**Robot for roll headers, with plinth and gripper**

**Who needs it**
- Paper mills close each wrapped roll with a stiff disc, the header, on both ends. Lifting discs from stacks and pressing them on is dull, heavy-footed work.
- We sell to builders of wrapping lines. They bolt the robot into their cell and may later fit a heavier tool of their own.

**What it is**
- A six-axis robot arm on a plinth, with a vacuum gripper for the discs. The controller stands in its own cabinet.

**Targets**
- 300 a year
- Payload 165 kg at the tool face, gripper included
- Reach 2.65 m, from the waist's axis to the wrist's centre
- Waist turns ±180°
- Speeds: waist, shoulder and elbow 110°/s; forearm roll and wrist bend 150°/s; tool twist 220°/s
- Discs from 650 mm across and up to 3 kg, taken from a flat stack and pressed on an upright roll end with up to 100 N
- Footprint at most 950 x 1,200 mm; complete mass at most 1,600 kg

**Safety and upkeep**
- The loaded arm stays where it is when the mains fail.
- An axis that runs past its end at full speed may cost only parts that are replaced from outside.
- Position is kept through six months without mains.

**Must fit**
- Tool face ISO 9409-1-125-6-M10
- 400 V three-phase; air at 5 bar through an 8 mm hose

**Surroundings**
- Indoors, 0 to 40 °C, with paper dust

**Our shop**
- We are machine builders who work in castings and machined parts.
- We can't finish hardened gear teeth; that goes out.
- Our deburring drum takes only short pieces.

# The design

## What 165 kg at 2.65 m does to the joints

The load weighs 165 x 9.81 = 1,619 N. I take links of 1,075 mm (lower arm) and 1,280 mm (forearm), with the forearm's line 225 mm above the elbow and the shoulder 312 mm ahead of the waist.

With the shoulder at its forward limit of 76°, the wrist's centre reaches 312 + 1,075 sin 76° + √(1,280² + 225²) = 2,655 mm. The flange is 215 mm further on.

- **Shoulder:** the load gives 1,619 N x 2.56 m = 4.1 kN m. The links add about 4.2, so 8.3 kN m.
- **Elbow:** 1,619 N x 1.51 m = 2.4 kN m. With the links it is about 3.4 kN m.
- **Wrist bend and forearm roll:** 1,619 N x 0.215 m = 350 N m, and about 400 with the hand.

The discs themselves hardly matter: gripper and disc weigh some 18 kg. The line builder's own tool sizes the arm.

## Where weight, motors and cables go

| Choice | Options | Outcome |
|---|---|---|
| Help for the shoulder | None | 8.3 of the reducer's 9.0 kN m only hold the arm. The other 0.7 gives a stretched arm of about 1,700 kg m² some 24°/s² within that rating, so 110°/s takes over 4 s |
| | Counterweight | 5.3 kN m on a 0.5 m lever needs about 1,100 kg, which breaks the mass limit |
| | **Gas spring that pulls** | About 20 kN x 0.264 m = 5.3 kN m at 76° forward |
| Wrist motors | In the wrist | Two of 9.7 kg add 19.3 x 9.81 x 1.28 = 240 N m at the elbow, which has 300 to spare |
| | **At the elbow, with shafts** | They lie near the elbow's axis, and no motor cable crosses the wrist |
| Waist motor | Under the reducer, on its axis | It blocks the way for the cables |
| | **Beside it, on the fixed base** | Three gears leave the centre open, and the motor's leads don't twist |

The gas spring lies along the lower arm's inner side, between pins 265 and 800 mm from the shoulder. It is at dead centre when the arm is upright, so it helps both ways. The drive is left with about 4 kN m at most, an estimate to be tested.

## Six drives, checked one by one

Every reducer is a bought two-stage cycloidal unit whose main bearings are also the joint's bearings. I count 0.8 for its efficiency and 0.98 for each gear pair.

| Axis | At rest | Reducer, rated | Motor through the gears | Motor at full speed |
|---|---|---|---|---|
| J1 waist | none | 3,100 N m | 30 x 168 x 0.8 x 0.96 = 3,870 | 3,080 rpm |
| J2 shoulder | about 4 kN m with the spring, 8.3 without | 9,000 | 55 x 211 x 0.8 = 9,280 | 3,870 |
| J3 elbow | 3.4 kN m | 3,700 | 30 x 185 x 0.8 = 4,440 | 3,390 |
| J4 roll | 0.4 kN m | 940 | 10 x 121 x 0.8 = 970 | 3,025 |
| J5 bend | 0.4 kN m | 925 | 8 x 159 x 0.8 x 0.92 = 940 | 3,975 |
| J6 twist | none, if centred | 465 | 8 x 107 x 0.8 x 0.92 = 630 | 3,920 |

The motors turn at up to 4,000 rpm. J2's motor and brake are sized without the gas spring: the brake holds 70 x 211 = 14.8 kN m, so lost gas doesn't drop the arm.

J4's reducer is chosen for tilting, not torque. The forearm hangs on it with 2.1 kN m, and with about 5.9 at J3's peak, against 3.3 allowed in steady work and 6.6 in a stop. J3's peak comes in hard starts too, so the controller must hold those to 3.3 here, a limit still to be set.

## A slim forearm with two shafts inside

J4 has a hollow motor inside the elbow housing. Through it runs J5's tube, and through that J6's 12 mm shaft. Mitre gears turn the corners, and three spur gears in each side of the wrist carry the drive forward.

Between 0 and 40 °C the 680 mm of aluminium in elbow housing, barrel and nose grow 680 x 11·10⁻⁶ x 40 = 0.3 mm more than J5's steel tubes; for J6, whose motor sits further back, it is 0.4 mm. Jaw couplings with 2 mm of float take that up, so the mitre gears stay in mesh.

The forearm tube is 90 mm outside with a 28 mm bore. 2.1 kN m gives 30 MPa in it, but its 14 mm flange dishes and raises the stress in the corner. A 6 mm radius there keeps it near 100 MPa by estimate. At 5.9 kN m it is about 280 MPa; whether the chromed corner lasts must be worked out, or it stays bare. The tube is 42CrMo4, because this bending reverses whenever J4 turns.

## Running past the end

A fixed waist stop would cost the dog's own width of travel. Instead a swinging bar is tipped against one of two ribs, 2° past ±180°.

At shoulder and elbow, a horn on the lower arm meets lengths of steel tube that fold up:

- J2: 50 x 40 x 4 mm, about 109 kN over 64 mm = 7.0 kJ, against some 5.8 kJ
- J3: 40 x 30 x 4 mm, about 100 kN over 30 mm = 3.0 kJ, against some 2.3 kJ

Bar and tubes are screwed on from outside.

## Picking up a paper disc

Six 80 mm cups lie within a circle of 567 mm. At only 0.3 bar of vacuum they hold 6 x 4,300 mm² x 0.03 = 770 N, against 29 N of disc. With the disc on edge, a friction of 29 / 770 = 0.04 carries it. A push of 100 N at the outer cups, 320 mm ahead of the crossbar, gives 32 N m and 17 MPa in the 10 mm frame where it leaves the crossbar, and about 30 MPa where its window begins. From there on, two upright rails stiffen it. Sprung stems let the cups settle on an uneven stack.

## Pieces, at 300 a year

Patterns for sand casting pay at this number, and hollow, curved links would need much welding otherwise. Castings get 1.5° of draft and 4 mm of stock on machined faces.

| Pieces | Material | Process |
|---|---|---|
| Plinth, base | cast iron | sand-cast, milled |
| Turret, lower arm, wrist body, swing housing | ductile iron | sand-cast, milled |
| Elbow housing, forearm barrel and nose, wrist cheek | aluminium A356 | sand-cast, milled; light, as they hang on the elbow |
| Forearm tube | 42CrMo4 | turned, chromed |
| Neck, tool flange, pins, caps, cable tube | C45 | turned, some ground |
| Spur gears | 16MnCr5 | hobbed, case-hardened, flanks honed outside |
| Sole plate, brackets, panel, covers | S235; wrist covers 6061 | laser-cut, some bent |
| Stop bar; buffers | S355; S235 tube | sawn |
| Drive tubes and shafts | hardened shafting, C45, 42CrMo4, 16MnCr5 | sawn or turned, mostly ground |
| J4 motor's sleeve and end shield | aluminium 6061 | turned |
| Gripper | aluminium 6061 | turned, sawn, laser-cut |
| Cable clamps, liner | acetal | laser-cut; turned |

The gripper's long bars are chamfered on the mill, because the drum can't take them.

Motors, reducers, gas spring, bearings, seals, mitre gears, couplings, plugs and vacuum parts are bought. Motors are wound for 280 to 330 V of back-EMF at full speed, which suits 400 V.

## Cables and air

Power and signals enter by separate plugs at the plinth's rear. The trunk rises through the waist in a loose acetal liner and is clamped below and above it. A second cable with a plug at each end runs along the gas spring to the elbow. Either can be changed as a tested unit. One thin line, in loose turns round forearm and gripper tube, brings air and 24 V to the tool.

## Building and servicing it

1. Build the waist with its reducer, gears and turret, and bolt it to the anchored plinth from above.
2. Fit the shoulder drive, the empty gas spring and the lower arm.
3. Build elbow, forearm and wrist on the bench, and hang them on as one.
4. Plug in, grease, set the zero marks, mount the gripper, and fill the spring with the arm upright. Its gas must be let out before it is ever removed.

## Verdict

| Target | Result |
|---|---|
| 165 kg | Not yet shown: J3 holds 3.4 of 3.7 kN m at the tool face, but the links' share is estimated. The forearm must be weighed; if it is too heavy, J3 needs a larger reducer |
| Reach 2.65 m | Met: 2,655 mm |
| Waist ±180° | Met; stop at 182°, and the trunk twists by 280 of its 360° a metre |
| Speeds | All motors stay within 4,000 rpm. Lifting the full load at 110°/s with the arm stretched takes 4.0 x 1.92 / 0.8 = 9.6 kW at J2 and 3.4 x 1.92 / 0.8 = 8.2 kW at J3, against 5.5 and 4.5 kW rated, so only in short bursts; to be tested, and if the motors fade, J2 and J3 need larger ones |
| Discs from 650 mm, 3 kg, 100 N | Met: 567 mm, 770 N of hold, about 30 MPa against some 95 in fatigue |
| Footprint | Met: 820 x 1,060 of 950 x 1,200 mm |
| Mass 1,600 kg | 1,417 kg by estimate; to be weighed |
| Holds without mains | Met: J2 14.8 against 8.3 kN m, J3 35 x 185 = 6.5 against 3.4; the wrist brakes hold over 1.2 each against 0.4 |
| Overrun | Missed. With the arm stretched and loaded, a crash at shoulder or elbow puts an estimated 7 to 8 kN m on J4's main bearing, against 6.6 allowed, so that reducer may need replacing too. A shoulder crash also puts about 109 kN x 0.25 m + 5.3 = 33 kN m, spring included, on the waist's main bearing, where the controller keeps to 17.5; what that bearing stands in a stop must be checked. Before release, the tubes at both joints must fold at a lower force over a longer stroke. That takes room on the turret, a gas spring with more stroke, as this one ends just past the folded tubes, and some of the elbow's travel, as J5's motor stands close behind one post. Roll, bend and twist have no hard stops. Before release, bend needs one with a buffer that is changed from outside, which may cost some of its travel, and for roll and twist a test must show that an overrun tears only the tool line. The folding forces are still to be tested. At the waist the load alone brings 0.5 x 165 x 2.87² x 1.92² = 2.5 kJ, which bends the 40 x 30 mm bar by over 30°. With links and drive added, the dog may ride over it, so the bar must be sized anew for the whole energy |
| Six months without mains | Met: D cells of about 12 Ah at under 1 mA last 12,000 h, of 4,400 needed |
| Tool face, 400 V, 5 bar | Met: 160 h8 rim, 80 H7 bore, six M10 on 125 mm; at most 330 V of back-EMF; inlet union for the 8 mm hose |
| 0 to 40 °C, paper dust | The couplings take up the growth, 0.4 of 2 mm; dust to be tested, and the suction lines still need filters ahead of the ejector |

Tight or still open:

- J3 has little to spare at full load. A 165 kg tool must keep its centre within about 150 mm of the flange when the arm is stretched; whether that suits the line builders is yet to be asked.
- J5's motor reaches its 4,000 rpm when J4 turns with it.
- The waist's stop bar bears the drive's peak torque, but a run at full speed bends it.
- Spring and shoulder drive both load the waist's main bearing, so the controller limits their sum to 17.5 kN m.
- Folded right in, the wrist can meet turret or base. Only the controller's zones prevent it, and they have yet to be set and tried.

The suction filters and the changes against overrun aren't in the model that follows yet.

design.py (build123d, millimetres) builds the pieces and their assembly, and ends with product, the parts list, where each made piece names the folder of its shop programs. Part 1 of 5:

FILE: design.py
"""Six-axis robot, 165 kg and 2.65 m, on its plinth, with a vacuum gripper for the header discs of paper rolls."""

import math
from bisect import bisect
from functools import cache
from itertools import accumulate
from typing import NamedTuple

from build123d import *


# ---------------------------------------------------------------- kinds of feature

WAYS = {"+X": (1, 0, 0), "-X": (-1, 0, 0), "+Y": (0, 1, 0), "-Y": (0, -1, 0), "+Z": (0, 0, 1), "-Z": (0, 0, -1)}
PITCH = {3: 0.5, 4: 0.7, 5: 0.8, 6: 1, 8: 1.25, 10: 1.5, 12: 1.75, 16: 2, 20: 2.5}
CLEARANCE = {3: 3.4, 4: 4.5, 5: 5.5, 6: 6.6, 8: 9, 10: 11, 12: 13.5, 16: 17.5, 20: 22}  # ISO 273
HEAD = {3: 5.5, 4: 7, 5: 8.5, 6: 10, 8: 13, 10: 16, 12: 18, 16: 24, 20: 30}  # ISO 4762
SOCKET = {3: 2.5, 4: 3, 5: 4, 6: 5, 8: 6, 10: 8, 12: 10, 16: 14, 20: 17}
COUNTERBORE = {3: 6.5, 4: 8, 5: 10, 6: 11, 8: 15, 10: 18, 12: 20, 16: 26, 20: 36}
STOCK = 4  # on the cast faces that are machined
DRAFT = 1.5
CORE_PRINT = 35
LEAD_IN = 0.6
EDGE_BREAK, CAST_EDGE = 0.4, 2  # chamfer of the cut edges and radius of the cast ones that a hand or a cable meets
PILOT_PLAY = 0.05  # comes off each spigot
MILLED_PLAY = 0.06  # added to a seat that is too large for the boring head
SLIP = 0.02  # comes off a shaft under a keyed hub
TIGHT = 0.01  # k5, under a bearing's inner ring; M7, round a small outer ring or pin
GRIP = 0.02  # N7, round a bearing's outer ring or a pressed pin
RACEWAY = 0.01  # h6, comes off a shaft that needles run on
RUBBER_GRIP = 0.3  # of a seal in its bore, and of its lip on the shaft
CLIP_PLAY = 0.1  # of a circlip in its groove
STANDING = (Align.CENTER, Align.CENTER, Align.MIN)


def on(way, x=0, y=0, z=0):
    """The face through a point that looks the named way."""
    return Plane((x, y, z), x_dir=(0, 0, 1) if way[1] == "X" else (1, 0, 0), z_dir=WAYS[way])


def polar(radius, angle):
    return radius * math.cos(math.radians(angle)), radius * math.sin(math.radians(angle))


def circle(d, count, first=0.5):
    """Even places on a circle, the first so many pitches from the face's x."""
    return [polar(d / 2, 360 * (k + first) / count) for k in range(count)]


def corners(width, height):
    return [(a * width / 2, b * height / 2) for a, b in ((1, 1), (-1, 1), (-1, -1), (1, -1))]


def steps(start, *lengths):
    """Points (diameter, z) of a stepped outline, from pairs of a diameter and the z where it ends."""
    starts = [start, *(z for _, z in lengths)]
    return [p for z0, (d, z1) in zip(starts, lengths) for p in ((d, z0), (d, z1))]


CENTRE = [(0, 0)]


class Holes(NamedTuple):
    """Drilled, tapped or reamed into a face; a counterbore of diameter sink clears what stands above that face."""
    face: Plane
    at: list
    d: float
    depth: float
    kind: str = "drill"
    through: bool = True
    sink: float = 0
    above: float = 0

    @property
    def drilled(self):
        """Depth of the drill's full diameter."""
        return self.depth + (0 if self.through else {"drill": 0, "ream": 2, "tap": 2.5 * PITCH.get(self.d, 0)}[self.kind])


class Seat(NamedTuple):
    """A round pocket in a face, opened from a hole of diameter rough; a fit is H7 and has a lead-in."""
    face: Plane
    d: float
    depth: float
    rough: float = 0
    fit: bool = True


class Facing(NamedTuple):
    """A ring faced down to a plane; with spigot, what lies inside it stays as a register."""
    face: Plane
    d: float
    inner: float = 0
    stock: float = STOCK
    spigot: bool = False


class Flat(NamedTuple):
    """A rectangle with round corners, milled down to a plane; with rim, there is metal only so far in from its edge."""
    face: Plane
    width: float
    height: float
    radius: float
    stock: float = STOCK
    rim: float = 0


class Rim(NamedTuple):
    """Broken edges in a plane: the mouths of the openings at these places and the outlines of their faces, or else the outlines of all its faces.
    One that isn't drawn is cut all the same"""
    face: Plane
    at: list = []
    outline: bool = True
    drawn: bool = True

    def wires(self, faces):
        """The outlines, and the mouths."""
        flats = [f for f in faces.filter_by(GeomType.PLANE) if f.normal_at().dot(self.face.z_dir) > 0.9999 and abs(self.face.to_local_coords(f.center()).Z) < 0.01]
        openings = [(f, wire) for f in flats for wire in f.inner_wires()]
        chosen = [min(openings, key=lambda opening: (opening[1].bounding_box().center() - self.face.from_local_coords(place)).length) for place in self.at]
        outlines = [f.outer_wire() for f in flats if self.outline and (not chosen or any(f is host for host, _ in chosen))]
        return outlines, [wire for _, wire in chosen]


class Groove(NamedTuple):
    """For a circlip that lies on the face, in a bore or on a shaft of diameter seat."""
    face: Plane
    seat: float
    clip: tuple

    @property
    def inside(self):
        return self.clip.outside - self.seat < self.seat - self.clip.bore

    @property
    def d(self):
        return self.clip.outside if self.inside else self.clip.bore

    @property
    def width(self):
        return round(self.clip.width + CLIP_PLAY, 2)

    @property
    def land(self):
        """Its floor on a piece that lies along z: diameter, from, to."""
        return self.d, *sorted(self.face.offset(z).origin.Z for z in (0, self.width))


class Key(NamedTuple):
    """DIN 6885 A, or B with square ends, with the depths of its seat in the shaft and of its way in the hub."""
    width: float
    height: float
    length: float
    seat: float
    way: float
    square: bool = False

    @property
    def slot(self):
        return self.length + self.width * self.square


class Keyseat(NamedTuple):
    """On the +x side of a shaft of diameter d, with its middle at z; it may run into a shoulder of some height."""
    key: Key
    d: float
    z: float
    shoulder: float = 0


class Bolts(NamedTuple):
    """A pattern of cap screws that clamp a thickness grip to a tapped face."""
    size: int
    length: int
    grip: float
    at: list

    def clear(self, face, above=0, depth=None):
        return Holes(face, self.at, CLEARANCE[self.size], depth or self.grip, sink=COUNTERBORE[self.size] if above else 0, above=above)

    def tapped(self, face, through=0):
        return Holes(face, self.at, self.size, through or math.ceil(self.length - self.grip + 1.6 * PITCH[self.size]), "tap", bool(through))

    @property
    def from_below(self):
        return self._replace(at=[(x, -y) for x, y in self.at])

    def places(self, tapped_face):
        return [tapped_face * Pos(u, v, self.grip) for u, v in self.at]


class Dowel(NamedTuple):
    """A locating pin, half in each piece; beside a spigot or a round pin it is a diamond pin."""
    d: int
    length: int
    at: list

    from_below = Bolts.from_below

    def hole(self, face, through=0, grip=0):
        return Holes(face, self.at, self.d - grip, through or self.length / 2 + 1, "ream", bool(through))

    def places(self, face):
        return [face * Pos(u, v, -self.length / 2) * Rot(0, 0, math.degrees(math.atan2(v, u))) for u, v in self.at]


class Turned(NamedTuple):
    """Outside and bore as points (diameter, z) with z rising; square outer corners are chamfered by edge."""
    outside: list
    bore: list = []
    edge: float = LEAD_IN

    @property
    def outline(self):
        """The half section as points (radius, z), anticlockwise."""
        bore = self.bore or [(0, self.outside[0][1]), (0, self.outside[-1][1])]
        loop, out = [Vector(d / 2, z) for d, z in self.outside + bore[::-1]], []
        for before, p, after in zip(loop[-1:] + loop, loop, loop[1:] + loop[:1]):
            a, b = p - before, after - p
            size = min(self.edge, 0.45 * a.length, 0.45 * b.length)
            square = p.X > 0 and size > 0.15 and a.normalized().cross(b.normalized()).Z > 0.99
            out += [p - a.normalized() * size, p + b.normalized() * size] if square else [p]
        return [(p.X, p.Y) for p in out]


class Teeth(NamedTuple):
    """Spur teeth are hobbed to full thickness and case-hardened; the backlash is then honed off their flanks, to ISO 1328 grade 6"""
    module: float
    count: int
    width: float
    backlash: float = 0.08

    @property
    def pitch_d(self):
        return self.module * self.count

    @property
    def tip_d(self):
        return self.module * (self.count + 2)


class Mitre(NamedTuple):
    """A stock mitre gear; front and back are measured from the cone's apex."""
    teeth: Teeth
    front: float
    back: float
    hub: float


class Bearing(NamedTuple):
    bore: float
    outside: float
    width: float

    @property
    def race(self):
        return self.bore + 0.32 * (self.outside - self.bore)


class LockNut(NamedTuple):
    """On the fine thread of a fitting that passes through a plain hole."""
    d: float
    pitch: float
    across: float
    height: float

    @property
    def hole(self):
        return self.d + 0.5


class Motor(NamedTuple):
    """An AC servo motor: flange face at z = 0, shaft toward -z; stator, brake and encoder end at these heights."""
    square: float
    pilot: float
    bolts: Bolts
    shaft: float
    reach: float
    key: Key
    rotor: float
    stator: float
    brake: float
    encoder: float
    cap: float
    plug: tuple


class Reducer(NamedTuple):
    """A two-stage cycloidal reducer: mounting face at z = 0, output toward +z; pairs are (diameter, z of the end).
    mark and ports are the angles of the zero groove and of the grease ports in its case; ways are the places of the grease ways through its carrier."""
    ratio: int
    spigot: tuple
    flange: tuple
    front: tuple
    output: tuple
    input: tuple
    bore: float
    pilot: tuple
    case_bolts: Bolts
    output_bolts: Bolts
    dowel: Dowel
    mark: float = 0
    ports: tuple = ()
    ways: list = []


class Stop(NamedTuple):
    """Two cast posts on a reducer's face, each with a buffer on its flank; ends are the lower arm's angles on that face at the ends of the range.
    The buffer is a length of steel tube (width, height, wall) that folds up by stroke; it lies along the horn's way at half that stroke.
    A heel backs the post; its inner corner is bevelled (along, across) to clear the side motor."""
    ends: tuple
    radius: float
    width: float
    height: float
    post: float
    buffer: float
    stroke: float
    tube: tuple
    heel: float = 0
    bevel: tuple = ()

    @property
    def bolts(self):
        return Bolts(6, 16, self.tube[2], [(20, 7), (20, -7)])

    @property
    def length(self):
        return self.post + self.heel

    @property
    def flank(self):
        return self.buffer - self.stroke / 2

    @property
    def middles(self):
        """The angle at which each buffer is half crushed, and the way that leads on into its post."""
        half = math.degrees(math.atan2(self.stroke / 2, self.radius - self.tube[0] / 2))
        return [(end + side * (OVERRUN + HORN_ANGLE + half), side) for end, side in zip(sorted(self.ends), (-1, 1))]

    def tops(self, face):
        """The posts' tops, with x from the flank into the post."""
        return [Plane(face.location * Rot(0, 0, angle) * Pos(self.radius, side * self.flank, self.height) * Rot(0, 0, 90 * side)) for angle, side in self.middles]


# ---------------------------------------------------------------- axes

PLINTH_H = 300
GROUT = 4  # the bed that the plinth is levelled on
SHOULDER_X, SHOULDER_Z = 312, 670
LOWER_ARM = 1075
ELBOW_RISE = 225
FOREARM = 1280
HAND = 215
FRONT = -90  # heading of J1's zero
POSE = {"J1": 50, "J2": 29, "J3": 23, "J4": 0, "J5": -52, "J6": 0}
# The controller also keeps the wrist and the tool off the turret, the base and the floor, which a range for each axis can't say
RANGE = {"J1": (-180, 180), "J2": (-60, 76), "J3": (-112, 86), "J4": (-360, 360), "J5": (-125, 125), "J6": (-360, 360)}
OVERRUN, HORN_ANGLE = 1, 7.5  # from the end of a range to its buffer, and from the middle of a horn to its flank

# ---------------------------------------------------------------- bought units

# Keys, bearings, seals and rings
KEY_4, KEY_5, STUB_KEY = Key(4, 4, 14, 2.5, 1.8, True), Key(5, 5, 14, 3, 2.3), Key(5, 5, 12, 3, 2.3, True)
KEY_6, KEY_10 = Key(6, 6, 16, 3.5, 2.8), Key(10, 8, 50, 5, 3.3)
B6000, B6001, B6002, B6004 = Bearing(10, 26, 8), Bearing(12, 28, 8), Bearing(15, 32, 9), Bearing(20, 42, 12)
B6005, B6205, B6908 = Bearing(25, 47, 12), Bearing(25, 52, 15), Bearing(40, 62, 12)
NEEDLES, TUBE_NEEDLES = Bearing(12, 16, 14), Bearing(25, 32, 16)
B5901, B5901_INNER = Bearing(12, 24, 16), 17.5  # NKIB: needles, and balls that locate both ways; its inner ring is the wider
SHAFT_SEAL, TUBE_SEAL, J4_REAR_SEAL, J4_FRONT_SEAL = Bearing(90, 110, 12), Bearing(25, 42, 7), Bearing(40, 62, 7), Bearing(35, 52, 7)  # DIN 3760
J5_SEAL, J6_SHAFT_SEAL = Bearing(45, 65, 8), Bearing(12, 20, 5)
CIRCLIP, TUBE_CLIP = Bearing(24.2, 27.7, 1.2), Bearing(21.3, 24.8, 1.2)  # snap rings SW 25 and SB 24
SHAFT_CLIP, PIN_CLIP, LINER_CLIP = Bearing(11.5, 15.1, 1), Bearing(28.6, 35.6, 1.5), Bearing(75, 89.6, 2.5)  # DIN 471
IDLER_CLIP, PARTITION_CLIP = Bearing(21.6, 27.2, 1.2), Bearing(40.7, 49.5, 1.75)  # DIN 472
NOSE_WASHER, CLAMP_WASHER = Bearing(8.4, 16, 2), Bearing(5.3, 15, 1.2)
THICK_WASHER = Bearing(10.5, 25, 4)  # DIN 7349
UNIT_GAP = 0.4  # on the diameter, between the parts of a bought unit

MOTOR_PILOT_H, MOTOR_COLLAR = 5, 7
POWER_PLUG, WRIST_PLUG, SIGNAL_PLUG = (40, 46, 44), (23, 28, 34), (12, 16, 28)  # thread, outside, length
LARGE_PLUG, PLUG_ANGLE = (58, 66, 80), (40, 55)  # height and length of an angled plug's outlet
LARGE_MOTOR = Motor(174, 114.3, Bolts(12, 35, 18, circle(200, 4)), 35, 75, KEY_10, 100, 185, 230, 266, 104, POWER_PLUG)
SHOULDER_MOTOR = LARGE_MOTOR._replace(stator=285, brake=330, encoder=366, plug=LARGE_PLUG)  # the long stack holds the arm even if the balancer loses its gas
WRIST_MOTOR = Motor(130, 110, Bolts(8, 25, 12, circle(145, 4)), 22, 60, KEY_6, 72, 115, 150, 178, 70, WRIST_PLUG)
MOTOR_MOUTH = (LARGE_MOTOR.pilot + 0.3, 1, LARGE_MOTOR.pilot)  # leads the motor into a seat that is cut from the other side
SOCKET_H = 10
MOTOR_RING, CORD = 120, 2  # O-rings

# The reducers have the sizes of their torque classes
J1_REDUCER = Reducer(36, (376, -73), (440, 28), (360, 31), (340, 35), (140, -89), 100, (130, 40),
                     Bolts(12, 35, 15, circle(408, 20)), Bolts(16, 110, 85, circle(290, 12)), Dowel(10, 24, [(145, 0)]), ways=[(0, -158)])
J2_REDUCER = Reducer(211, (390, -83), (440, 40), (390, 104), (330, 112), (56, -122), 0, None,
                     Bolts(12, 60, 40, circle(415, 20)), Bolts(16, 70, 45, circle(270, 16)), Dowel(10, 24, [(135, 0)]), mark=-90, ways=circle(72, 3))
J2_TAIL = (366, -22)  # behind its short register
J3_REDUCER = Reducer(185, (250, -22), (295, 30), (250, 87), (210, 95), (56, -175), 0, None,
                     Bolts(10, 50, 30, circle(272, 20)), Bolts(16, 70, 45, circle(170, 12)), Dowel(10, 24, [(85, 0)]), mark=180, ways=circle(72, 3))
# J4's size is set by the forearm's tilting moment: 2100 N m at rest, 5900 at the peak torque of J3
J4_REDUCER = Reducer(121, (146, -10), (200, 30), (166, 70), (154, 75), (54, -8), 37, (102, 69),
                     Bolts(8, 60, 45, circle(182, 12)), Bolts(10, 30, 14, circle(122, 12)), Dowel(6, 16, [(61, 0)]), ports=(120, 300))
J5_REDUCER = Reducer(159, (154, -22), (188, 24), (154, 31), (126, 36), (24, -24), 0, (54, 41),
                     Bolts(8, 40, 26, circle(171, 12)), Bolts(8, 80, 66, circle(106, 12)[1:-1]), Dowel(6, 16, [(-53, 0)]), mark=-90, ports=(150,))
J6_REDUCER = Reducer(107, (130, -12), (158, 20), (130, 44), (112, 50), (24, -10), 0, None,
                     Bolts(6, 30, 20, circle(145, 12)), Bolts(8, 25, 9, circle(62, 10)), Dowel(6, 16, [(48, 0)]), ports=(90, 240))

# J2's balancer is a gas spring that pulls. It lies along the lower arm's inner side, between a pin over the shoulder and a pin under the elbow,
# and is at its dead centre when the arm stands upright. Its stroke reaches past both crushed buffers
BALANCER_D, BALANCER_BORE, BALANCER_ROD = 80, 45, 20
BALANCER_CLOSED, BALANCER_STROKE = 530, 335  # from eye to eye
BALANCER_NECK, BALANCER_CAP, BALANCER_PISTON = 45, 25, 30
BALANCER_EYE = Bearing(30, 70, 22)  # with its spherical plain bearing GE 30, ISO 12240
BALANCER_Y, BALANCER_LEAN, BALANCER_RADII = -82, 4, (265, 800)  # both pins lie so many degrees ahead of the upright arm, clear of the rear wrist motor

BIG_MITRE = Mitre(Teeth(2, 32, 10), 29, 48, 42)
FRONT_MITRE, FRONT_MITRE_BORE = BIG_MITRE._replace(hub=46), 35
SMALL_MITRE = Mitre(Teeth(1.5, 24, 7), 14, 28, 26)
SET_SCREW, SET_SCREW_BACK = (4, 5), 4  # size and length; distance from the hub's end
SHIM = 1
END_SCREW = Bolts(10, 25, 4, CENTRE)
SMALL_END_SCREW = Bolts(5, 12, 1.5, CENTRE)
MITRE_END_SCREW = Bolts(8, 20, 3, CENTRE)
SHAFT_END_SCREW = Bolts(4, 10, 1.5, CENTRE)
HUB_D, HUB_L, HUB_KEY_Z, JAW_GAP, JAW_H, JAW_BORE, JAWS = 42, 25, 10, 16, 14, 26, 3  # backlash-free jaw couplings
SPIDER, SPIDER_GRIP = Bearing(19, 25.5, 12), 0.6  # its ring, and the degrees by which each leg is wider than its gap

# The harness is three looms, each made up and tested on the bench: the trunk through J1, the leads of the J1 motor, and the arm's cable with a plug at each end.
# A distributor stands on a bracket on the turret and on the elbow, and split clamps hold the cables on each side of each joint
BOX, GLAND_WALL, GLAND_H = (130, 100, 70), 4, 12
HARNESS_D, TOOL_LINE_D, SIGNAL_D, HOSE_D, AIR_BORE = 22, 12, 7, 8, 6
CLAMP, CLAMP_SQUEEZE = (80, 16, 20), 0.4  # one half: width, height, length
TRUNK = {"power": (-2, HARNESS_D), "signal": (19, 12), "air": (-21, HOSE_D)}  # place across a clamp, diameter
CLAMP_BOLTS = Bolts(5, 40, 2 * CLAMP[1] + CLAMP_WASHER.width, [(32, 0), (-32, 0)])
CLAMP_CUTS = [CLAMP_BOLTS.clear(on("+Y", 0, CLAMP[1], CLAMP[2] / 2), depth=CLAMP[1])]
HARNESS_SOCKET, LOW_ROW, HIGH_ROW = (30, BOX[2] / 2), CLAMP[1], 50
TURRET_GLANDS = {"harness": ("-Y", *HARNESS_SOCKET, HARNESS_D), "air": ("-Y", TRUNK["air"][0], LOW_ROW, HOSE_D),  # side, place along it, height, cable
                 "J2 encoder": ("-Y", -42, LOW_ROW, SIGNAL_D), "J2 power": ("-Y", -36, HIGH_ROW, 20)}
ELBOW_GLANDS = {"harness": ("+Y", *HARNESS_SOCKET, HARNESS_D), "air": ("+Y", TRUNK["air"][0], LOW_ROW, HOSE_D), "J3 power": ("+Y", -18, HIGH_ROW, 12), "J3 encoder": ("+Y", -42, HIGH_ROW, SIGNAL_D),
                "tool": ("+X", 0, LOW_ROW, TOOL_LINE_D), "J6 encoder": ("-X", -33, LOW_ROW, SIGNAL_D), "J6 power": ("-X", -11, LOW_ROW, 9),
                "J5 power": ("-X", 11, LOW_ROW, 9), "J5 encoder": ("-X", 33, LOW_ROW, SIGNAL_D)}
BRACKET_T, BEND_R = 5, 5
BOX_BOLTS = Bolts(5, 40, 26 + BRACKET_T, corners(114, 84))
BOX_WINDOW, BRACKET_WINDOW = (96, 58, 8), (90, 58, 2)
TONGUE_X, TONGUE_L, TAB_L, HANGER_L, HANGER_FOOT = (BOX[0] - CLAMP[0]) / 2, 230, 28, 202, 95
BEND_START, CLAMP_INSET = CLAMP[1] + BRACKET_T + BEND_R, CLAMP[2] / 2 + 2  # from the cables' line; from the free end to the clamp's screws
HANGER_BOLTS = Bolts(8, 20, BRACKET_T, [(24, 78), (-24, 78)])
J4_SOCKETS = [(on("-Z", -24, -10), WRIST_PLUG), (on("-Z", -24, 17), SIGNAL_PLUG)]  # in the back of the elbow's distributor
NIPPLE, GREASE_WAY = 6, 8
NOTCH, ZERO_GROOVE = (10, 5, 6), 2  # the zero marks
NUT_12, NUT_16 = LockNut(12, 1, 17, 4), LockNut(16, 1, 22, 6)


def grease_port(face, wall, above=0):
    """The thread for a nipple or a vent, on a spot face if metal stands above it, and the passage through the wall."""
    return [Holes(face, CENTRE, NIPPLE, 8, "tap", False, 18 if above else 0, above), Holes(face, CENTRE, 4, wall)]


def case_ports(unit):
    return [Plane(Rot(0, 0, angle) * on("+X", unit.flange[0] / 2 - 1, 0, unit.flange[1] / 2).location) for angle in unit.ports]


def zero_notch(face, d, angle):
    """In the rim of a link; at the axis's zero it lines up with the groove in the reducer's case."""
    length, width, depth = NOTCH
    return Flat(Plane(face.location * Rot(0, 0, angle) * Pos(d / 2 + 2, 0, -depth)), length, width, 2, depth)


def post_cuts(face, stop):
    tops = [cut for top in stop.tops(face) for cut in (Facing(Plane(top.location * Pos(stop.length / 2, 0)), stop.length + 24), stop.bolts.tapped(top))]
    return [*tops, Rim(face.offset(stop.height))]


def washer_seats(face, bolts, washer=THICK_WASHER, above=8):
    return Holes(face, bolts.at, 0, 0, sink=washer.outside + 1, above=above)


def tongue_face(side):
    """Where a clamp sits on a bracket's tongue."""
    return on("+Z", TONGUE_X, side * (TONGUE_L - CLAMP_INSET), BRACKET_T)


def leg_face(length):
    """Where a clamp sits on a leg that is bent down from a bracket."""
    return on("-Y", 0, CLAMP[1], CLAMP_INSET - length)


def clamp_taps(*faces):
    return [CLAMP_BOLTS.tapped(face, through=BRACKET_T) for face in faces]


TURRET_BRACKET_CUTS, ELBOW_BRACKET_CUTS, HANGER_CUTS = clamp_taps(tongue_face(-1), leg_face(TAB_L)), clamp_taps(tongue_face(1)), clamp_taps(leg_face(HANGER_L))


# ---------------------------------------------------------------- plinth

PLINTH_AT = (40, -220)  # its middle, from J1
PLINTH, PLINTH_FOOT, PLINTH_EAR = (690, 930, 55), (750, 990, 50), (170, 170, 45)  # width, length, corner radius
PLINTH_ROOM, PLINTH_ROOM_Y = (662, 892, 42), -5
EARS = corners(650, 890)
FOOT_H, EAR_H, DECK_UNDER, DECK_TOP = 22, 32, 272, 294
PLINTH_RIBS, PLINTH_RIB = (-220, -70, 105), (16, 70)
ANCHORS = corners(756, 860) + corners(620, 996)
ANCHOR_SEAT = 30
# The base is bolted down from above by eight lugs (x, y, heading) and located by two pins; two more lugs take eye bolts
FEET = [*((*polar(252, a), a) for a in (0, 50, 130, 180, 220)), (268, -130, 0), (268, -520, 0), (-98, -520, 180)]
LIFTING_LUGS = [(*polar(268, a), a) for a in (25, 155)]
LUG_D, LUG_L, LUG_H = 54, 50, 32
BASE_BOLTS = Bolts(20, 60, LUG_H - STOCK, [foot[:2] for foot in FEET])
BASE_PIN, BASE_DOWEL = Dowel(10, 24, [polar(218, 100)]), Dowel(10, 24, [(110, -591)])
J1_LEADS_AT, GROMMET_HOLE = (300, -200), 50  # the motor's plugs pass through it
J1_LEADS = [(-8, 12), (10, SIGNAL_D)]  # place in the grommet, diameter
PANEL, PANEL_Y, PANEL_Z = (380, 190, 6), 456, 150
PANEL_WINDOW = (336, 146)
PANEL_BOLTS = Bolts(6, 16, PANEL[2], corners(360, 170) + [(0, 85), (0, -85)])
UNDER_J1 = (-PLINTH_AT[0], -PLINTH_AT[1])
DECK_HOLES = [(UNDER_J1, 110), ((45, -145), 110)]  # for the harness, and to lighten it
PLINTH_BACK = Plane(Pos(0, PLINTH[1] / 2, -STOCK) * Rot(DRAFT, 0, 0) * on("+Y", z=PANEL_Z).location)
PLINTH_CUTS = [
    Flat(on("-Z"), 830, 1070, 40, rim=112),
    Rim(on("-Z"), CENTRE),
    Flat(on("+Z", -32, 35, PLINTH_H), 600, 890, 40),
    BASE_BOLTS.tapped(on("+Z", *UNDER_J1, PLINTH_H)),
    BASE_PIN.hole(on("+Z", *UNDER_J1, PLINTH_H), grip=TIGHT),
    BASE_DOWEL.hole(on("+Z", *UNDER_J1, PLINTH_H)),
    Holes(on("+Z", *UNDER_J1, DECK_TOP), [J1_LEADS_AT], GROMMET_HOLE, DECK_TOP - DECK_UNDER + 1),
    HANGER_BOLTS.from_below.tapped(on("+Z", *UNDER_J1, PLINTH_H)),
    Holes(on("+Z", z=ANCHOR_SEAT), ANCHORS, 24, ANCHOR_SEAT, sink=42, above=3),
    Rim(on("+Z", z=PLINTH_H), drawn=False),
    Rim(on("+Z", z=PLINTH_H), [place for place, _ in DECK_HOLES], outline=False),
    Rim(on("+Z", *UNDER_J1, DECK_TOP), [J1_LEADS_AT], outline=False),
    Flat(on("+Y", 0, PANEL_Y, PANEL_Z), PANEL[0] + 4, PANEL[1] + 4, 12, 8, rim=35),
    PANEL_BOLTS.tapped(on("+Y", 0, PANEL_Y, PANEL_Z)),
    *(Rim(face, CENTRE, outline=False) for face in (PLINTH_BACK, on("+Y", 0, PANEL_Y, PANEL_Z))),
]

INLET, INLET_CUTOUT = (43, 140, 29), (36, 108)  # size 24 B bulkhead housing
INLETS = [(130, 0), (70, 0)]
INLET_BOLTS = Bolts(4, 10, 5, corners(32, 130))
AIR_UNION_AT, EARTH_AT, CELL_LEAD_AT = (22, 40), (22, -45), (-148, -35)
LEAD_HOLE = 7
EARTH_SCREW = Bolts(6, 8, 1.6, CENTRE)
CELL_BOX, CELL_BOX_AT = (170, 76, 40), (-80, -35)
CELL_BOX_BOLTS = Bolts(4, 8, 3, corners(156, 56))
CELL, CELL_PITCH = (34.2, 61.5), 35  # IEC R20
BOARD, BOARD_AT, STANDOFF_H = (110, 60, 1.6), (-75, 36), 10
BOARD_PLUG_X = 40
BOARD_BOLTS = Bolts(3, 6, BOARD[2], corners(100, 50))


def around(centres, places):
    return [(x + u, y + v) for x, y in centres for u, v in places]


PANEL_FACE = on("+Z", z=PANEL[2])
PANEL_TAPS = [
    Holes(PANEL_FACE, around(INLETS, INLET_BOLTS.at) + around([CELL_BOX_AT], CELL_BOX_BOLTS.at), 4, PANEL[2], "tap"),
    Holes(PANEL_FACE, around([BOARD_AT], BOARD_BOLTS.at), 3, PANEL[2], "tap"),
    Holes(PANEL_FACE, [EARTH_AT], 6, PANEL[2], "tap"),
]
PANEL_RIMS = [Rim(face, INLETS) for face in (PANEL_FACE, on("-Z"))]

# ---------------------------------------------------------------- base and J1

DRUM_D, DRUM_H, DRUM_ROOM, DRUM_RIM = 458, 215, 416, 135
GEAR_CASE, GEAR_CASE_AT, GEAR_CASE_H, GEAR_CASE_WALL = (320, 600, 55), (85, -300), 166, 18
J1_PINION, J1_IDLER, J1_WHEEL = Teeth(2.5, 24, 36, 0.12), Teeth(2.5, 88, 33, 0.12), Teeth(2.5, 112, 30, 0.12)
BASE_FOOT, GEAR_CASE_ROOF = -STOCK, GEAR_CASE_H - GEAR_CASE_WALL
# The grease room follows the gears, and the sole plate shuts it close under them; the rest of the base is dry
SOLE, LEDGE_Z = 15, 78
WHEEL_ROOM, IDLER_ROOM, IDLER_ROOM_Y, DRY_ROOM_L = 340, (240, 320, 115), -270, 114
DRY_POCKETS = [(198, -110, 46), (204, -430, 34), (-34, -430, 34)]  # x, y, diameter: they core out the thick corners
SOLE_D, SOLE_TAIL, SOLE_TAIL_AT = 400, (272, 420, 35), (GEAR_CASE_AT[0], -248)
TRAIN_ANGLE = -70
IDLER_R = (J1_WHEEL.pitch_d + J1_IDLER.pitch_d) / 2
IDLER_AT = polar(IDLER_R, TRAIN_ANGLE)
J1_MOTOR_AT, J1_MOTOR_Z = polar(IDLER_R + (J1_IDLER.pitch_d + J1_PINION.pitch_d) / 2, TRAIN_ANGLE), 172
PINION_Z, IDLER_Z, WHEEL_Z, AXLE_BOSS_Z, AXLE_HEAD_Z = 96, 98, 100, 134, 164
SOLE_BOLTS = Bolts(8, 30, SOLE, [*(polar(186, a) for a in (-20, 25, 70, 120, 165, 210, 250)), (-35, -375), (30, -440), (140, -440), (205, -375), (205, -160)]).from_below
SOLE_PIN, SOLE_DOWEL = Dowel(10, 24, [polar(186, 100)]).from_below, Dowel(10, 24, [(85, -444)]).from_below
LEDGE = on("-Z", z=LEDGE_Z)
WHEEL_BOLTS = Bolts(8, 40, 26, circle(120, 8))
LUG_EYES, ROOF_EYES = Bolts(20, 30, 0, [lug[:2] for lug in LIFTING_LUGS]), Bolts(20, 30, 0, [(-15, -540), (185, -540)])  # threads for DIN 580 eye bolts
# J1's stop is a bar behind the drum. The turret's dog tips it over against one of two ribs, 2 degrees beyond each end of the range.
# It bears the drive's peak torque; a run at full speed bends it, and it is then replaced
STOP_BAR, STOP_BAR_ENDS, STOP_SWING = (40, 30), (-25, 275), 16
STOP_PAD_Y, STOP_PIVOT_Z, STOP_PIN = 238, 40, (20, 60)
STOP_RIB, STOP_RIB_H, STOP_RIB_EDGE = (60, 110, 14), 205, 6
STOP_RIB_X = (STOP_BAR[0] / 2 + STOP_RIB_EDGE + PILOT_PLAY) / math.cos(math.radians(STOP_SWING)) + STOP_RIB[0] / 2 - STOP_RIB_EDGE \
    + (STOP_RIB_H - STOP_RIB_EDGE - STOP_PIVOT_Z) * math.tan(math.radians(STOP_SWING)) - (STOP_RIB_H - STOP_RIB_EDGE - BASE_FOOT) * math.tan(math.radians(DRAFT))
STOP_PIVOT, STOP_SCREW = on("+Y", 0, STOP_PAD_Y, STOP_PIVOT_Z), END_SCREW._replace(length=20)
STOP_BAR_CUTS = [Holes(on("+Y", y=STOP_BAR[1] / 2), CENTRE, STOP_PIN[0] + 0.25, STOP_BAR[1])]
# Grease goes in at the far end of the grease room, and out over the reducer, through the turret; the drain lies at the floor
J1_INLET, DRAIN, DRAIN_PLUG = on("+Z", 10, -360, GEAR_CASE_H - STOCK), on("+Y", 46, STOP_PAD_Y, LEDGE_Z + 8), (10, 10)
LUG_SPOTS, SPOT_CHAMFER = [(BASE_BOLTS.at, COUNTERBORE[BASE_BOLTS.size]), (LUG_EYES.at, 42)], 1  # spot faces, whose chamfer is cast in
LUG_FACE = on("+Z", z=BASE_BOLTS.grip)
BASE_CUTS = [
    Flat(on("-Z", 8, -164), 600, 884, 40),
    Facing(LEDGE, SOLE_D + 4, WHEEL_ROOM - 16),
    Flat(on("-Z", *SOLE_TAIL_AT, LEDGE_Z), SOLE_TAIL[0] + 4, SOLE_TAIL[1] + 4, SOLE_TAIL[2]),
    BASE_BOLTS.from_below.clear(on("-Z"), depth=LUG_H),
    *(pin.from_below.hole(on("-Z")) for pin in (BASE_PIN, BASE_DOWEL)),
    SOLE_BOLTS.tapped(LEDGE),
    SOLE_PIN.hole(LEDGE, grip=TIGHT),
    SOLE_DOWEL.hole(LEDGE),
    Holes(on("-Z", *IDLER_AT, AXLE_BOSS_Z), CENTRE, 0, 0, sink=40, above=3),
    Rim(on("-Z"), drawn=False),
    Rim(on("-Z", *GEAR_CASE_AT), CENTRE, outline=False),
    Facing(on("+Z", z=DRUM_H), DRUM_D, 350),
    Flat(on("+Z", *J1_MOTOR_AT, J1_MOTOR_Z), 200, 200, 25),
    Seat(on("+Z", z=DRUM_H), J1_REDUCER.spigot[0] + MILLED_PLAY, 75, 360),
    Seat(on("+Z", *J1_MOTOR_AT, J1_MOTOR_Z), LARGE_MOTOR.pilot, 25, 102),
    Holes(on("+Z", *IDLER_AT, AXLE_HEAD_Z), CENTRE, B6205.bore, AXLE_HEAD_Z - AXLE_BOSS_Z, "ream", sink=38, above=3),
    J1_REDUCER.case_bolts.tapped(on("+Z", z=DRUM_H)),
    LARGE_MOTOR.bolts.tapped(on("+Z", *J1_MOTOR_AT, J1_MOTOR_Z)),
    *(Holes(LUG_FACE, places, 0, 0, sink=d, above=STOCK + 1) for places, d in LUG_SPOTS),
    ROOF_EYES.tapped(on("+Z", z=GEAR_CASE_H - 2))._replace(sink=42, above=3),
    *grease_port(J1_INLET, GEAR_CASE_WALL, STOCK + 1),
    *(Rim(on("+Z", z=z)) for z in (DRUM_H, J1_MOTOR_Z)),
    Rim(on("+Z", z=GEAR_CASE_H), ROOF_EYES.at, outline=False),
]
BASE_CROSS_HOLES = [
    Holes(STOP_PIVOT, CENTRE, STOP_PIN[0] - GRIP, 34, "ream"),
    Holes(DRAIN, CENTRE, DRAIN_PLUG[0], 18, "tap", False),
    Holes(DRAIN, CENTRE, GREASE_WAY, 80),
    LUG_EYES.tapped(LUG_FACE, through=BASE_BOLTS.grip),
    Rim(LUG_FACE, LUG_EYES.at, outline=False),
]
SOLE_FACE, CABLE_TUBE_SEAT, CABLE_TUBE_L = on("-Z", z=1), 94, 216
CABLE_TUBE_BOLTS = Bolts(6, 16, 10, circle(110, 4))
CABLE_TUBE = Turned([*steps(-CABLE_TUBE_BOLTS.grip, (126, 0), (CABLE_TUBE_SEAT - PILOT_PLAY, SOLE), (92, CABLE_TUBE_L - 40), (SHAFT_SEAL.bore, CABLE_TUBE_L - 8)), (85, CABLE_TUBE_L)],
                    steps(-CABLE_TUBE_BOLTS.grip, (78, CABLE_TUBE_L)))  # its cone leads it into the turret's seal
CABLE_TUBE_CUTS = [CABLE_TUBE_BOLTS.clear(on("-Z", z=-CABLE_TUBE_BOLTS.grip))]
# The liner is free to turn with the trunk; its flared ends keep the cables off the tube's and the turret's edges
LINER_D, LINER_BORE, LINER_ENDS = CABLE_TUBE.bore[0][0] - 0.4, 68, (-20, CABLE_TUBE_L + 22)
LINER = Turned(steps(LINER_ENDS[0], (LINER_D, CABLE_TUBE_L), (85, LINER_ENDS[1])), [(73, LINER_ENDS[0]), *steps(LINER_ENDS[0] + 6, (LINER_BORE, LINER_ENDS[1] - 14)), (80, LINER_ENDS[1])])
LINER_GROOVE = Groove(on("-Z", z=-CABLE_TUBE_BOLTS.grip - 0.6), LINER_D, LINER_CLIP)
SOLE_CUTS = [
    Facing(SOLE_FACE, 132, 84, SOLE_FACE.origin.Z),
    Seat(SOLE_FACE, CABLE_TUBE_SEAT, SOLE - 0.5, 90),
    CABLE_TUBE_BOLTS.tapped(SOLE_FACE),
    SOLE_BOLTS.clear(on("-Z")),
    *(pin.hole(on("-Z"), through=SOLE) for pin in (SOLE_PIN, SOLE_DOWEL)),
]
PINION = Turned(steps(0, (J1_PINION.tip_d, J1_PINION.width), (50, 69)), steps(0, (LARGE_MOTOR.shaft, 69)))
IDLER = Turned(steps(0, (J1_IDLER.tip_d, J1_IDLER.width)), steps(0, (B6205.outside - GRIP, 2 * B6205.width), (45, J1_IDLER.width)))
WHEEL = Turned(steps(0, (J1_WHEEL.tip_d, J1_WHEEL.width)), steps(0, (J1_REDUCER.bore, WHEEL_BOLTS.grip), (J1_REDUCER.input[0], J1_WHEEL.width)))
WHEEL_CUTS = [WHEEL_BOLTS.clear(on("-Z"))]
AXLE = Turned(steps(0.5, (B6205.bore - SLIP, AXLE_HEAD_Z - IDLER_Z), (34, AXLE_HEAD_Z - IDLER_Z + 8)))
AXLE_CUTS = [END_SCREW.tapped(on("-Z", z=0.5))]
AXLE_SPACER = Turned(steps(0, (32, 6)), steps(0, (25.2, 6)), 0.3)

# ---------------------------------------------------------------- turret and J2

TURRET_Z = DRUM_H + J1_REDUCER.output[1]
TURRET_DISC = [(0, TURRET_Z - 2), (410, TURRET_Z - 2), (410, 292, 12), (300, 305, 60), (0, 322)]  # diameter, z, fillet
UPRIGHT = Plane((0, 0, 0), x_dir=(0, 0, 1), z_dir=(0, 1, 0))
TURRET_NECK = [  # z, x from, x to, y from, y to, fullness, parting
    (280, -150, 166, -128, 128, 2.4, 0), (325, -85, 196, -108, 106, 2.9, 0), (385, -10, 230, -99, 94, 3.6, 0), (450, 42, 292, -97, 78, 4, 0),
    (520, 76, 370, -97, 48, 4, 0), (600, 98, 400, -96, 24, 4, 0), (730, 112, 380, -94, 12, 4, 0)]
TURRET_RIBS, TURRET_RIB_FOOT = (50, 110), 283  # gussets between disc and neck, under the shoulder's overhang
TURRET_RIB = [(-84, 20, 400), (-155, 15, 294)]  # y, width, top
TURRET_ROOM = [
    (296, -62, 130, -70, 66, 2.6, 0), (335, -42, 170, -76, 72, 3, 0), (385, 18, 204, -76, 70, 3.4, 0), (430, 54, 226, -74, 58, 3.4, 0), (490, 88, 176, -72, 36, 3, 0)]
J2_CASE_Y, J2_MOTOR_Y = -105, 32
TURRET_BARREL = [(382, J2_CASE_Y - STOCK), (439, J2_CASE_Y - STOCK), (445, 0), (443, 16, 12), (256, 27, 6), (250, J2_MOTOR_Y + STOCK), (106, J2_MOTOR_Y + STOCK),
                 (102, 0), (104, -2), (376, -8, 10)]
# A buffer is crushed once, and then replaced. It stops its axis from full speed, loaded and unbraked
J2_STOP = Stop(tuple(90 - limit for limit in RANGE["J2"]), 254, 58, 40, 60, 96, 64, (50, 40, 4))
J3_STOP = Stop(tuple(limit - 90 for limit in RANGE["J3"]), 176, 44, 32, 42, 48, 30, (40, 30, 4), 18, (28, 21))
BUFFER_TAB = 32
DOG, DOG_AT, DOG_W = (110, 38, 5), (215, TURRET_Z + 21), 60  # meets J1's stop bar
TURRET_BOX = on("+Y", 100, 112, 385)
TURRET_VENT = on("+Y", SHOULDER_X, 18, SHOULDER_Z + 160)
J1_VENT = on("-Y", 0, -202, TURRET_Z + 18)
J2_CASE_FACE, J2_MOTOR_FACE = on("-Y", SHOULDER_X, J2_CASE_Y, SHOULDER_Z), on("+Y", SHOULDER_X, J2_MOTOR_Y, SHOULDER_Z)
# Each of the balancer's pins is pressed in up to its collar (H7/s6) with retaining compound, over a hole that lets the air out
PIN_SEAT, PIN_GRIP, PIN_COLLAR, PIN_END, PIN_VENT, EYE_PLAY = 46, 0.04, (36, 3), 32, 12, 0.4
PIN_BOSS, ANCHOR_LUG, ANCHOR_LUG_Y = 66, (76, 20, 205), -58  # the turret's lug: diameter, slope of its flanks, and its root's distance from J2
(ANCHOR_Z, ANCHOR_X), (ARM_PIN_Z, ARM_PIN_X) = (polar(radius, BALANCER_LEAN) for radius in BALANCER_RADII)
EYE_MIDDLE = PIN_COLLAR[1] + (BALANCER_EYE.width + EYE_PLAY) / 2
TURRET_PIN = on("-Y", SHOULDER_X + ANCHOR_X, BALANCER_Y + EYE_MIDDLE, SHOULDER_Z + ANCHOR_Z)
ARM_PIN = on("+Y", ARM_PIN_X, BALANCER_Y - EYE_MIDDLE, ARM_PIN_Z)
PIN_LANDS = (BALANCER_EYE.bore + PIN_GRIP, BALANCER_EYE.bore - PILOT_PLAY)
BALANCER_PIN = Turned(steps(-PIN_SEAT, (PIN_LANDS[0], 0), PIN_COLLAR, (PIN_LANDS[1], PIN_END)))
PIN_GROOVE = Groove(on("+Z", z=PIN_COLLAR[1] + BALANCER_EYE.width + EYE_PLAY), PIN_LANDS[1], PIN_CLIP)


def pin_seat(face):
    depth = PIN_SEAT + 1
    return [Facing(face, PIN_BOSS + 6), Seat(face, BALANCER_EYE.bore, depth), Holes(face.offset(-depth), CENTRE, PIN_VENT, 36)]

TURRET_CUTS = [
    Facing(on("-Z", z=TURRET_Z), 416, 94, STOCK + 2),
    Seat(on("-Z", z=TURRET_Z), J1_REDUCER.pilot[0], 6, 98),
    Seat(on("-Z", z=TURRET_Z + 6), SHAFT_SEAL.outside, SHAFT_SEAL.width, 98),
    J1_REDUCER.output_bolts.tapped(on("-Z", z=TURRET_Z)),
    J1_REDUCER.dowel.hole(on("-Z", z=TURRET_Z)),
    Holes(on("-Z", *J1_REDUCER.ways[0], TURRET_Z), CENTRE, GREASE_WAY, 22, through=False),
    zero_notch(on("-Z", z=TURRET_Z), TURRET_DISC[1][0], -90),
    Rim(on("-Z", z=TURRET_Z)),
    Facing(J2_CASE_FACE, 446, 378),
    *post_cuts(J2_CASE_FACE, J2_STOP),
    *pin_seat(TURRET_PIN),
    Seat(J2_CASE_FACE, J2_REDUCER.spigot[0] + MILLED_PLAY, 2 - J2_TAIL[1], 376),
    Seat(on("-Y", SHOULDER_X, -4, SHOULDER_Z), LARGE_MOTOR.pilot, 41, 100),  # in one set-up with the reducer's seat
    J2_REDUCER.case_bolts.tapped(J2_CASE_FACE),
    *grease_port(J1_VENT, 43, STOCK),
    Rim(J2_CASE_FACE),
    Rim(TURRET_PIN),
    Facing(J2_MOTOR_FACE, 262, 90, 12),
    Flat(TURRET_BOX, BOX[0] + 20, BOX[1] + 16, 12),
    Seat(J2_MOTOR_FACE, *MOTOR_MOUTH),
    LARGE_MOTOR.bolts.tapped(J2_MOTOR_FACE),
    BOX_BOLTS.tapped(TURRET_BOX),
    *grease_port(TURRET_VENT, 27, 8),
    Rim(TURRET_BOX, CENTRE),
]

# ---------------------------------------------------------------- lower arm

J3_CASE_Y, J3_MOTOR_Y = -100, 90
ARM_PARTING = -222
ARM_BEAM = [  # z, x from, x to, y from, y to, fullness
    (50, -196, 196, -284, -168, 5), (165, -160, 160, -284, -164, 4.6), (280, -118, 118, -282, -158, 4.2), (420, -100, 100, -279, -154, 4),
    (640, -97, 97, -272, -152, 4), (800, -99, 99, -267, -152, 4), (920, -107, 107, -263, -152, 4.4), (1040, -128, 128, -260, -152, 5)]
ARM_WALL, ARM_ROOM = 20, (230, 910)
J2_OUT_Y, J3_OUT_Y = J2_CASE_Y - J2_REDUCER.output[1], J3_CASE_Y - J3_REDUCER.output[1]
ARM_HUBS = [  # z, diameter, inner face, outer face, recess, reducer, its output face
    (0, 442, -162, -292, 312, J2_REDUCER, J2_OUT_Y), (LOWER_ARM, 310, -146, -268, 212, J3_REDUCER, J3_OUT_Y)]
ARM_PANEL, ARM_PANEL_Z, ARM_PANEL_Y = (380, 64), 600, -266
HORN_GAP, HORN_H = 1, 72  # the horns that meet the buffers: from the reducer's face, and down into the beam
PORTS, PORT_Y, PORT_D, PORT_COVER = (375, 665), -146, 90, (132, 3)  # they carry the core
PORT_BOLTS = Bolts(5, 12, PORT_COVER[1], circle(114, 4))
ARM_EARTH = on("+Y", -20, -157, 790)
# Two straps carry the arm's cable and hose on the balancer's far side
HARNESS_STRAPS, HARNESS_REACH, HARNESS_EYES = (370, 220), 62, {"power": 6, "air": -15}  # from its upper eye; from its axis; across the saddle
HUB_BORE = 80
GATE_FLAT = Flat(on("+Y", 0, ARM_PARTING - 30, -ARM_HUBS[0][1] / 2 - 11.2), 64, 24, 11, 60)  # where the runner is milled off, under the shoulder's hub
HUB_CAP_BOLTS = Bolts(6, 20, 10, circle(110, 4))
HUB_CAP = Turned([*steps(-6, (HUB_BORE - PILOT_PLAY, 0), (130, 10)), (92, 10), (76, 20)], edge=1)
HUB_CAP_CUTS = [HUB_CAP_BOLTS.clear(on("+Z", z=10)), *grease_port(on("+Z", z=20), 26)]
LOWER_ARM_CUTS = [
    *(cut for z, _, _, _, _, unit, y in ARM_HUBS for cut in (
        Seat(on("+Y", 0, y + 5, z), unit.output[0] + MILLED_PLAY, 5, HUB_BORE - 14),
        unit.dowel.hole(on("+Y", 0, y, z)))),
    *(cut for z in PORTS for cut in (Facing(on("+Y", 0, PORT_Y, z), PORT_COVER[0] + 20, PORT_D - 20), PORT_BOLTS.tapped(on("+Y", 0, PORT_Y, z)))),
    EARTH_SCREW.tapped(ARM_EARTH)._replace(sink=18, above=6),
    *(zero_notch(on("+Y", 0, inner, z), d - 4, -unit.mark) for z, d, inner, _, _, unit, _ in ARM_HUBS),
    *pin_seat(ARM_PIN),
    GATE_FLAT,
    Rim(on("+Y", y=PORT_Y), [(0, -z) for z in PORTS]),
    Rim(ARM_PIN),
    *(cut for z, _, _, _, recess, unit, y in ARM_HUBS for web in [on("-Y", 0, y - unit.output_bolts.grip, z)] for cut in (
        Facing(web, recess - 10, HUB_BORE - 20),
        Seat(web, HUB_BORE, unit.output_bolts.grip + 1, HUB_BORE - 14),
        unit.output_bolts.clear(web),
        HUB_CAP_BOLTS.tapped(web),
        Rim(web.offset(STOCK), CENTRE, outline=False))),
]

# ---------------------------------------------------------------- elbow housing, J3 and J4

ELBOW_REAR, ELBOW_FRONT = -140, 400
ELBOW_SHELL = [  # x, z from, z to, half widths, fullness, parting
    (ELBOW_REAR - STOCK, 142, 308, -83, 83, 5, 0), (-40, 125, 311, -85, 85, 5, 0), (60, 75, 313, -86, 86, 4.5, 0), (150, 88, 315, -88, 88, 3.6, 0),
    (260, 117, 321, -95, 95, 2.8, 0), (350, 124, 326, -101, 101, 2.2, 0), (ELBOW_FRONT + STOCK, 124, 326, -101, 101, 2.05, 0)]
ELBOW_BARREL = [(0, J3_CASE_Y - STOCK), (294, J3_CASE_Y - STOCK), (300, 0), (296, 62, 30), (252, 84, 6), (248, J3_MOTOR_Y + STOCK), (0, J3_MOTOR_Y + STOCK)]
ELBOW_BARREL_ROOM = [(0, -150), (242, -150), (242, -66), (256, -56, 10), (252, 40, 20), (190, 58, 10), (104, 58), (104, 140), (0, 140)]
# The partition holds the ball bearing that locates J5's rear mitre gear, a seal that keeps the grease from the dry room of the J4 motor,
# and a guard that covers the turning tube across that room
PARTITION, PARTITION_END, REAR_BEARING_X = 38, 80, 44
REAR_SEAL_X = REAR_BEARING_X + B6005.width + 2
GUARD_SEAT, GUARD_RIM = 38, 2
GUARD_X = REAR_SEAL_X + TUBE_SEAL.width + GUARD_RIM
PARTITION_GROOVE = Groove(on("-X", REAR_BEARING_X, 0, ELBOW_RISE), B6005.outside - GRIP, PARTITION_CLIP)
ELBOW_ROOM = [(0, -190), (102, -190), (102, ELBOW_REAR + 22), (128, ELBOW_REAR + 22, 8), (128, PARTITION, 8), (30, PARTITION), (30, PARTITION_END), (58, PARTITION_END, 3), (64, 60, 3),
              (144, 60, 10), (144, 460), (0, 460)]
ELBOW_BELLY, ELBOW_BELLY_W = [(63, 192), (63, 134), (112, 100), (250, 152), (250, 192)], 108  # cores out the thick place over the barrel
REAR_APEX, SIDE_MOTOR_Y = -10, -90
J3_CASE_FACE, J3_MOTOR_FACE = on("-Y", y=J3_CASE_Y), on("+Y", y=J3_MOTOR_Y)
J5_MOTOR_FACE, J6_MOTOR_FACE = on("-Y", REAR_APEX, SIDE_MOTOR_Y, ELBOW_RISE), on("-X", ELBOW_REAR, 0, ELBOW_RISE)
SLEEVE_FACE, SLEEVE_SEAT = on("+X", ELBOW_FRONT, 0, ELBOW_RISE), 160
ELBOW_BOX = on("+Y", 120, 94, ELBOW_RISE)
J3_VENT = on("+Y", 0, J3_MOTOR_Y, 105)
ELBOW_CUTS = [
    Facing(J3_CASE_FACE, 302, 230),
    Flat(J5_MOTOR_FACE, 148, 146, 12),
    Seat(J3_CASE_FACE, J3_REDUCER.spigot[0] + MILLED_PLAY, 24, 240),
    Seat(on("-Y", y=58), LARGE_MOTOR.pilot, 37, 102),  # in one set-up with the reducer's seat
    Seat(J5_MOTOR_FACE, WRIST_MOTOR.pilot, 10, 96),
    J3_REDUCER.case_bolts.tapped(J3_CASE_FACE),
    *post_cuts(J3_CASE_FACE, J3_STOP),
    WRIST_MOTOR.bolts.tapped(J5_MOTOR_FACE),
    Rim(J3_CASE_FACE),
    Rim(J5_MOTOR_FACE),
    Facing(J3_MOTOR_FACE, 258, 90),
    Flat(ELBOW_BOX, BOX[0] + 20, BOX[1] + 16, 12),
    Seat(J3_MOTOR_FACE, *MOTOR_MOUTH),
    LARGE_MOTOR.bolts.tapped(J3_MOTOR_FACE),
    BOX_BOLTS.tapped(ELBOW_BOX),
    ELBOW_PORTS := Holes(on("+Y", 0, 78, ELBOW_RISE), [(10, 0), (-70, 0)], NIPPLE, 15, "tap", sink=18, above=9),
    *grease_port(J3_VENT, 42),
    Rim(J3_MOTOR_FACE),
    Rim(ELBOW_BOX, CENTRE),
    Facing(SLEEVE_FACE, 220, 128, STOCK + 5),
    Seat(SLEEVE_FACE, SLEEVE_SEAT + MILLED_PLAY, 22, 142),
    J4_REDUCER.case_bolts.tapped(SLEEVE_FACE),
    Rim(SLEEVE_FACE, drawn=False),
    Flat(J6_MOTOR_FACE, 172, 176, 12, STOCK + 2, rim=56),
    Seat(J6_MOTOR_FACE, WRIST_MOTOR.pilot, 23, 100),
    Seat(on("-X", PARTITION, 0, ELBOW_RISE), B6005.outside - GRIP, REAR_BEARING_X + B6005.width - PARTITION, 30),
    Seat(on("-X", REAR_BEARING_X + B6005.width, 0, ELBOW_RISE), TUBE_SEAL.outside, GUARD_X - REAR_BEARING_X - B6005.width, 30),
    Seat(on("-X", PARTITION, 0, ELBOW_RISE), GUARD_SEAT, PARTITION_END + 1 - PARTITION, 30, False),
    PARTITION_GROOVE,
    WRIST_MOTOR.bolts.tapped(J6_MOTOR_FACE),
    Rim(J6_MOTOR_FACE, drawn=False),
]

# The J4 motor lies inside the housing; z is measured from the housing's front face
SLEEVE_FLANGE, SLEEVE_END, SHIELD_END, BRAKE_END, ENCODER_END = 15, -150, -162, -196, -220
J4_STATOR_D, J4_ROTOR_D, J4_STACK = 120, 76, (-122, -42)
J4_BEARINGS, J4_SEAL_Z = (-20, -157), -4
J4_SHAFT_END, J4_ROTOR_SEAT, J4_DISC_SEAT = 38, 46, 35
J4_DISC_END, J4_SHAFT_NOSE = ENCODER_END + 22, 98
BRAKE_PILOT, ENCODER_PILOT, SHORT_SPIGOT = 96, 51, 2
SHIELD_BOLTS = Bolts(4, 25, 12 + SHORT_SPIGOT, circle(130, 8))
BRAKE_BOLTS = Bolts(5, 45, 34, circle(88, 4))
ENCODER_BOLTS = Bolts(3, 30, 24, circle(64, 4, 0))
J4_LEAD_AT = (54, 0)
GUARD_L = ELBOW_FRONT + ENCODER_END - 1.5 - GUARD_X
GUARD = Turned(steps(-GUARD_RIM, (TUBE_SEAL.outside - 0.4, 0), (GUARD_SEAT - PILOT_PLAY, GUARD_L)), steps(-GUARD_RIM, (30, GUARD_L)))
SLEEVE = Turned(steps(SLEEVE_END, (140, -20), (SLEEVE_SEAT - PILOT_PLAY, 0), (J4_REDUCER.flange[0], SLEEVE_FLANGE)),
                steps(SLEEVE_END, (J4_STATOR_D, J4_STACK[1]), (112, -20), (B6908.outside - GRIP, -8), (56, J4_SEAL_Z), (J4_REAR_SEAL.outside, J4_SEAL_Z + J4_REAR_SEAL.width),
                      (J4_REDUCER.spigot[0], SLEEVE_FLANGE)))
SLEEVE_CUTS = [J4_REDUCER.case_bolts.clear(on("+Z", z=SLEEVE_FLANGE), depth=SLEEVE_FLANGE), SHIELD_BOLTS.tapped(on("-Z", z=SLEEVE_END))]
SHIELD = Turned(steps(-SHORT_SPIGOT, (140, 12), (J4_STATOR_D - PILOT_PLAY, 17)), steps(-SHORT_SPIGOT, (BRAKE_PILOT, 0), (56, 4.8), (B6908.outside - GRIP, 17)))  # 0.2 of end float
SHIELD_CUTS = [SHIELD_BOLTS.clear(on("-Z", z=-SHORT_SPIGOT)), BRAKE_BOLTS.tapped(on("-Z"), through=17), Holes(on("-Z", z=-SHORT_SPIGOT), [J4_LEAD_AT], 8, 17 + SHORT_SPIGOT)]
# The hollow shaft runs right through the reducer, with a seal on each side of it, so that its bore stays dry
J4_SHAFT = Turned([*steps(ENCODER_END, (J4_DISC_SEAT - SLIP, J4_DISC_END), (J4_SHAFT_END - SLIP, -158), (B6908.bore + TIGHT, -145), (J4_ROTOR_SEAT - PILOT_PLAY, J4_STACK[1]), (52, -30), (46, -20),
                          (B6908.bore + TIGHT, 5), (J4_SHAFT_END - SLIP, 36), (J4_FRONT_SEAL.bore, J4_SHAFT_NOSE - 4)), (32, J4_SHAFT_NOSE)], steps(ENCODER_END, (27, J4_SHAFT_NOSE)))
J4_SHAFT_CUTS = [Keyseat(KEY_5, J4_SHAFT_END, 24), Keyseat(KEY_5, J4_SHAFT_END, -174)]

# ---------------------------------------------------------------- forearm

TUBE_X = ELBOW_FRONT + SLEEVE_FLANGE + J4_REDUCER.output[1]
TUBE_L, BARREL_L, NOSE_L, NECK_L = 210, 190, 135, 54
BARREL_X, NOSE_X, NECK_X, WRIST_X = (TUBE_X + length for length in accumulate((TUBE_L, BARREL_L, NOSE_L, NECK_L)))
TUBE_BOLTS, TUBE_DOWEL, TUBE_PILOT = J4_REDUCER.output_bolts, J4_REDUCER.dowel, J4_REDUCER.pilot[0]
SPIGOT = 5
NOSE_FLANGE = (180, 16)
NOSE_BOLTS, NOSE_DOWEL, NOSE_PILOT = Bolts(8, 35, NOSE_FLANGE[1] + NOSE_WASHER.width, circle(160, 12)), Dowel(10, 24, [(80, 0)]), 132
# Barrel and neck are screwed on from inside the castings, on thick washers; the tube's own screws pass outside its collar
BARREL_BOLTS, BARREL_DOWEL, BARREL_PILOT = Bolts(10, 45, 32, circle(88, 10)), Dowel(6, 16, [(44, 0)]), 56
NECK_BOLTS, NECK_DOWEL, NECK_PILOTS = Bolts(10, 100, 84, circle(88, 8)), Dowel(10, 24, [(43, 0)]), (56, 70)
TUBE_WAY, FRONT_NEEDLES_Z = 28, TUBE_L + SPIGOT - TUBE_NEEDLES.width - 1
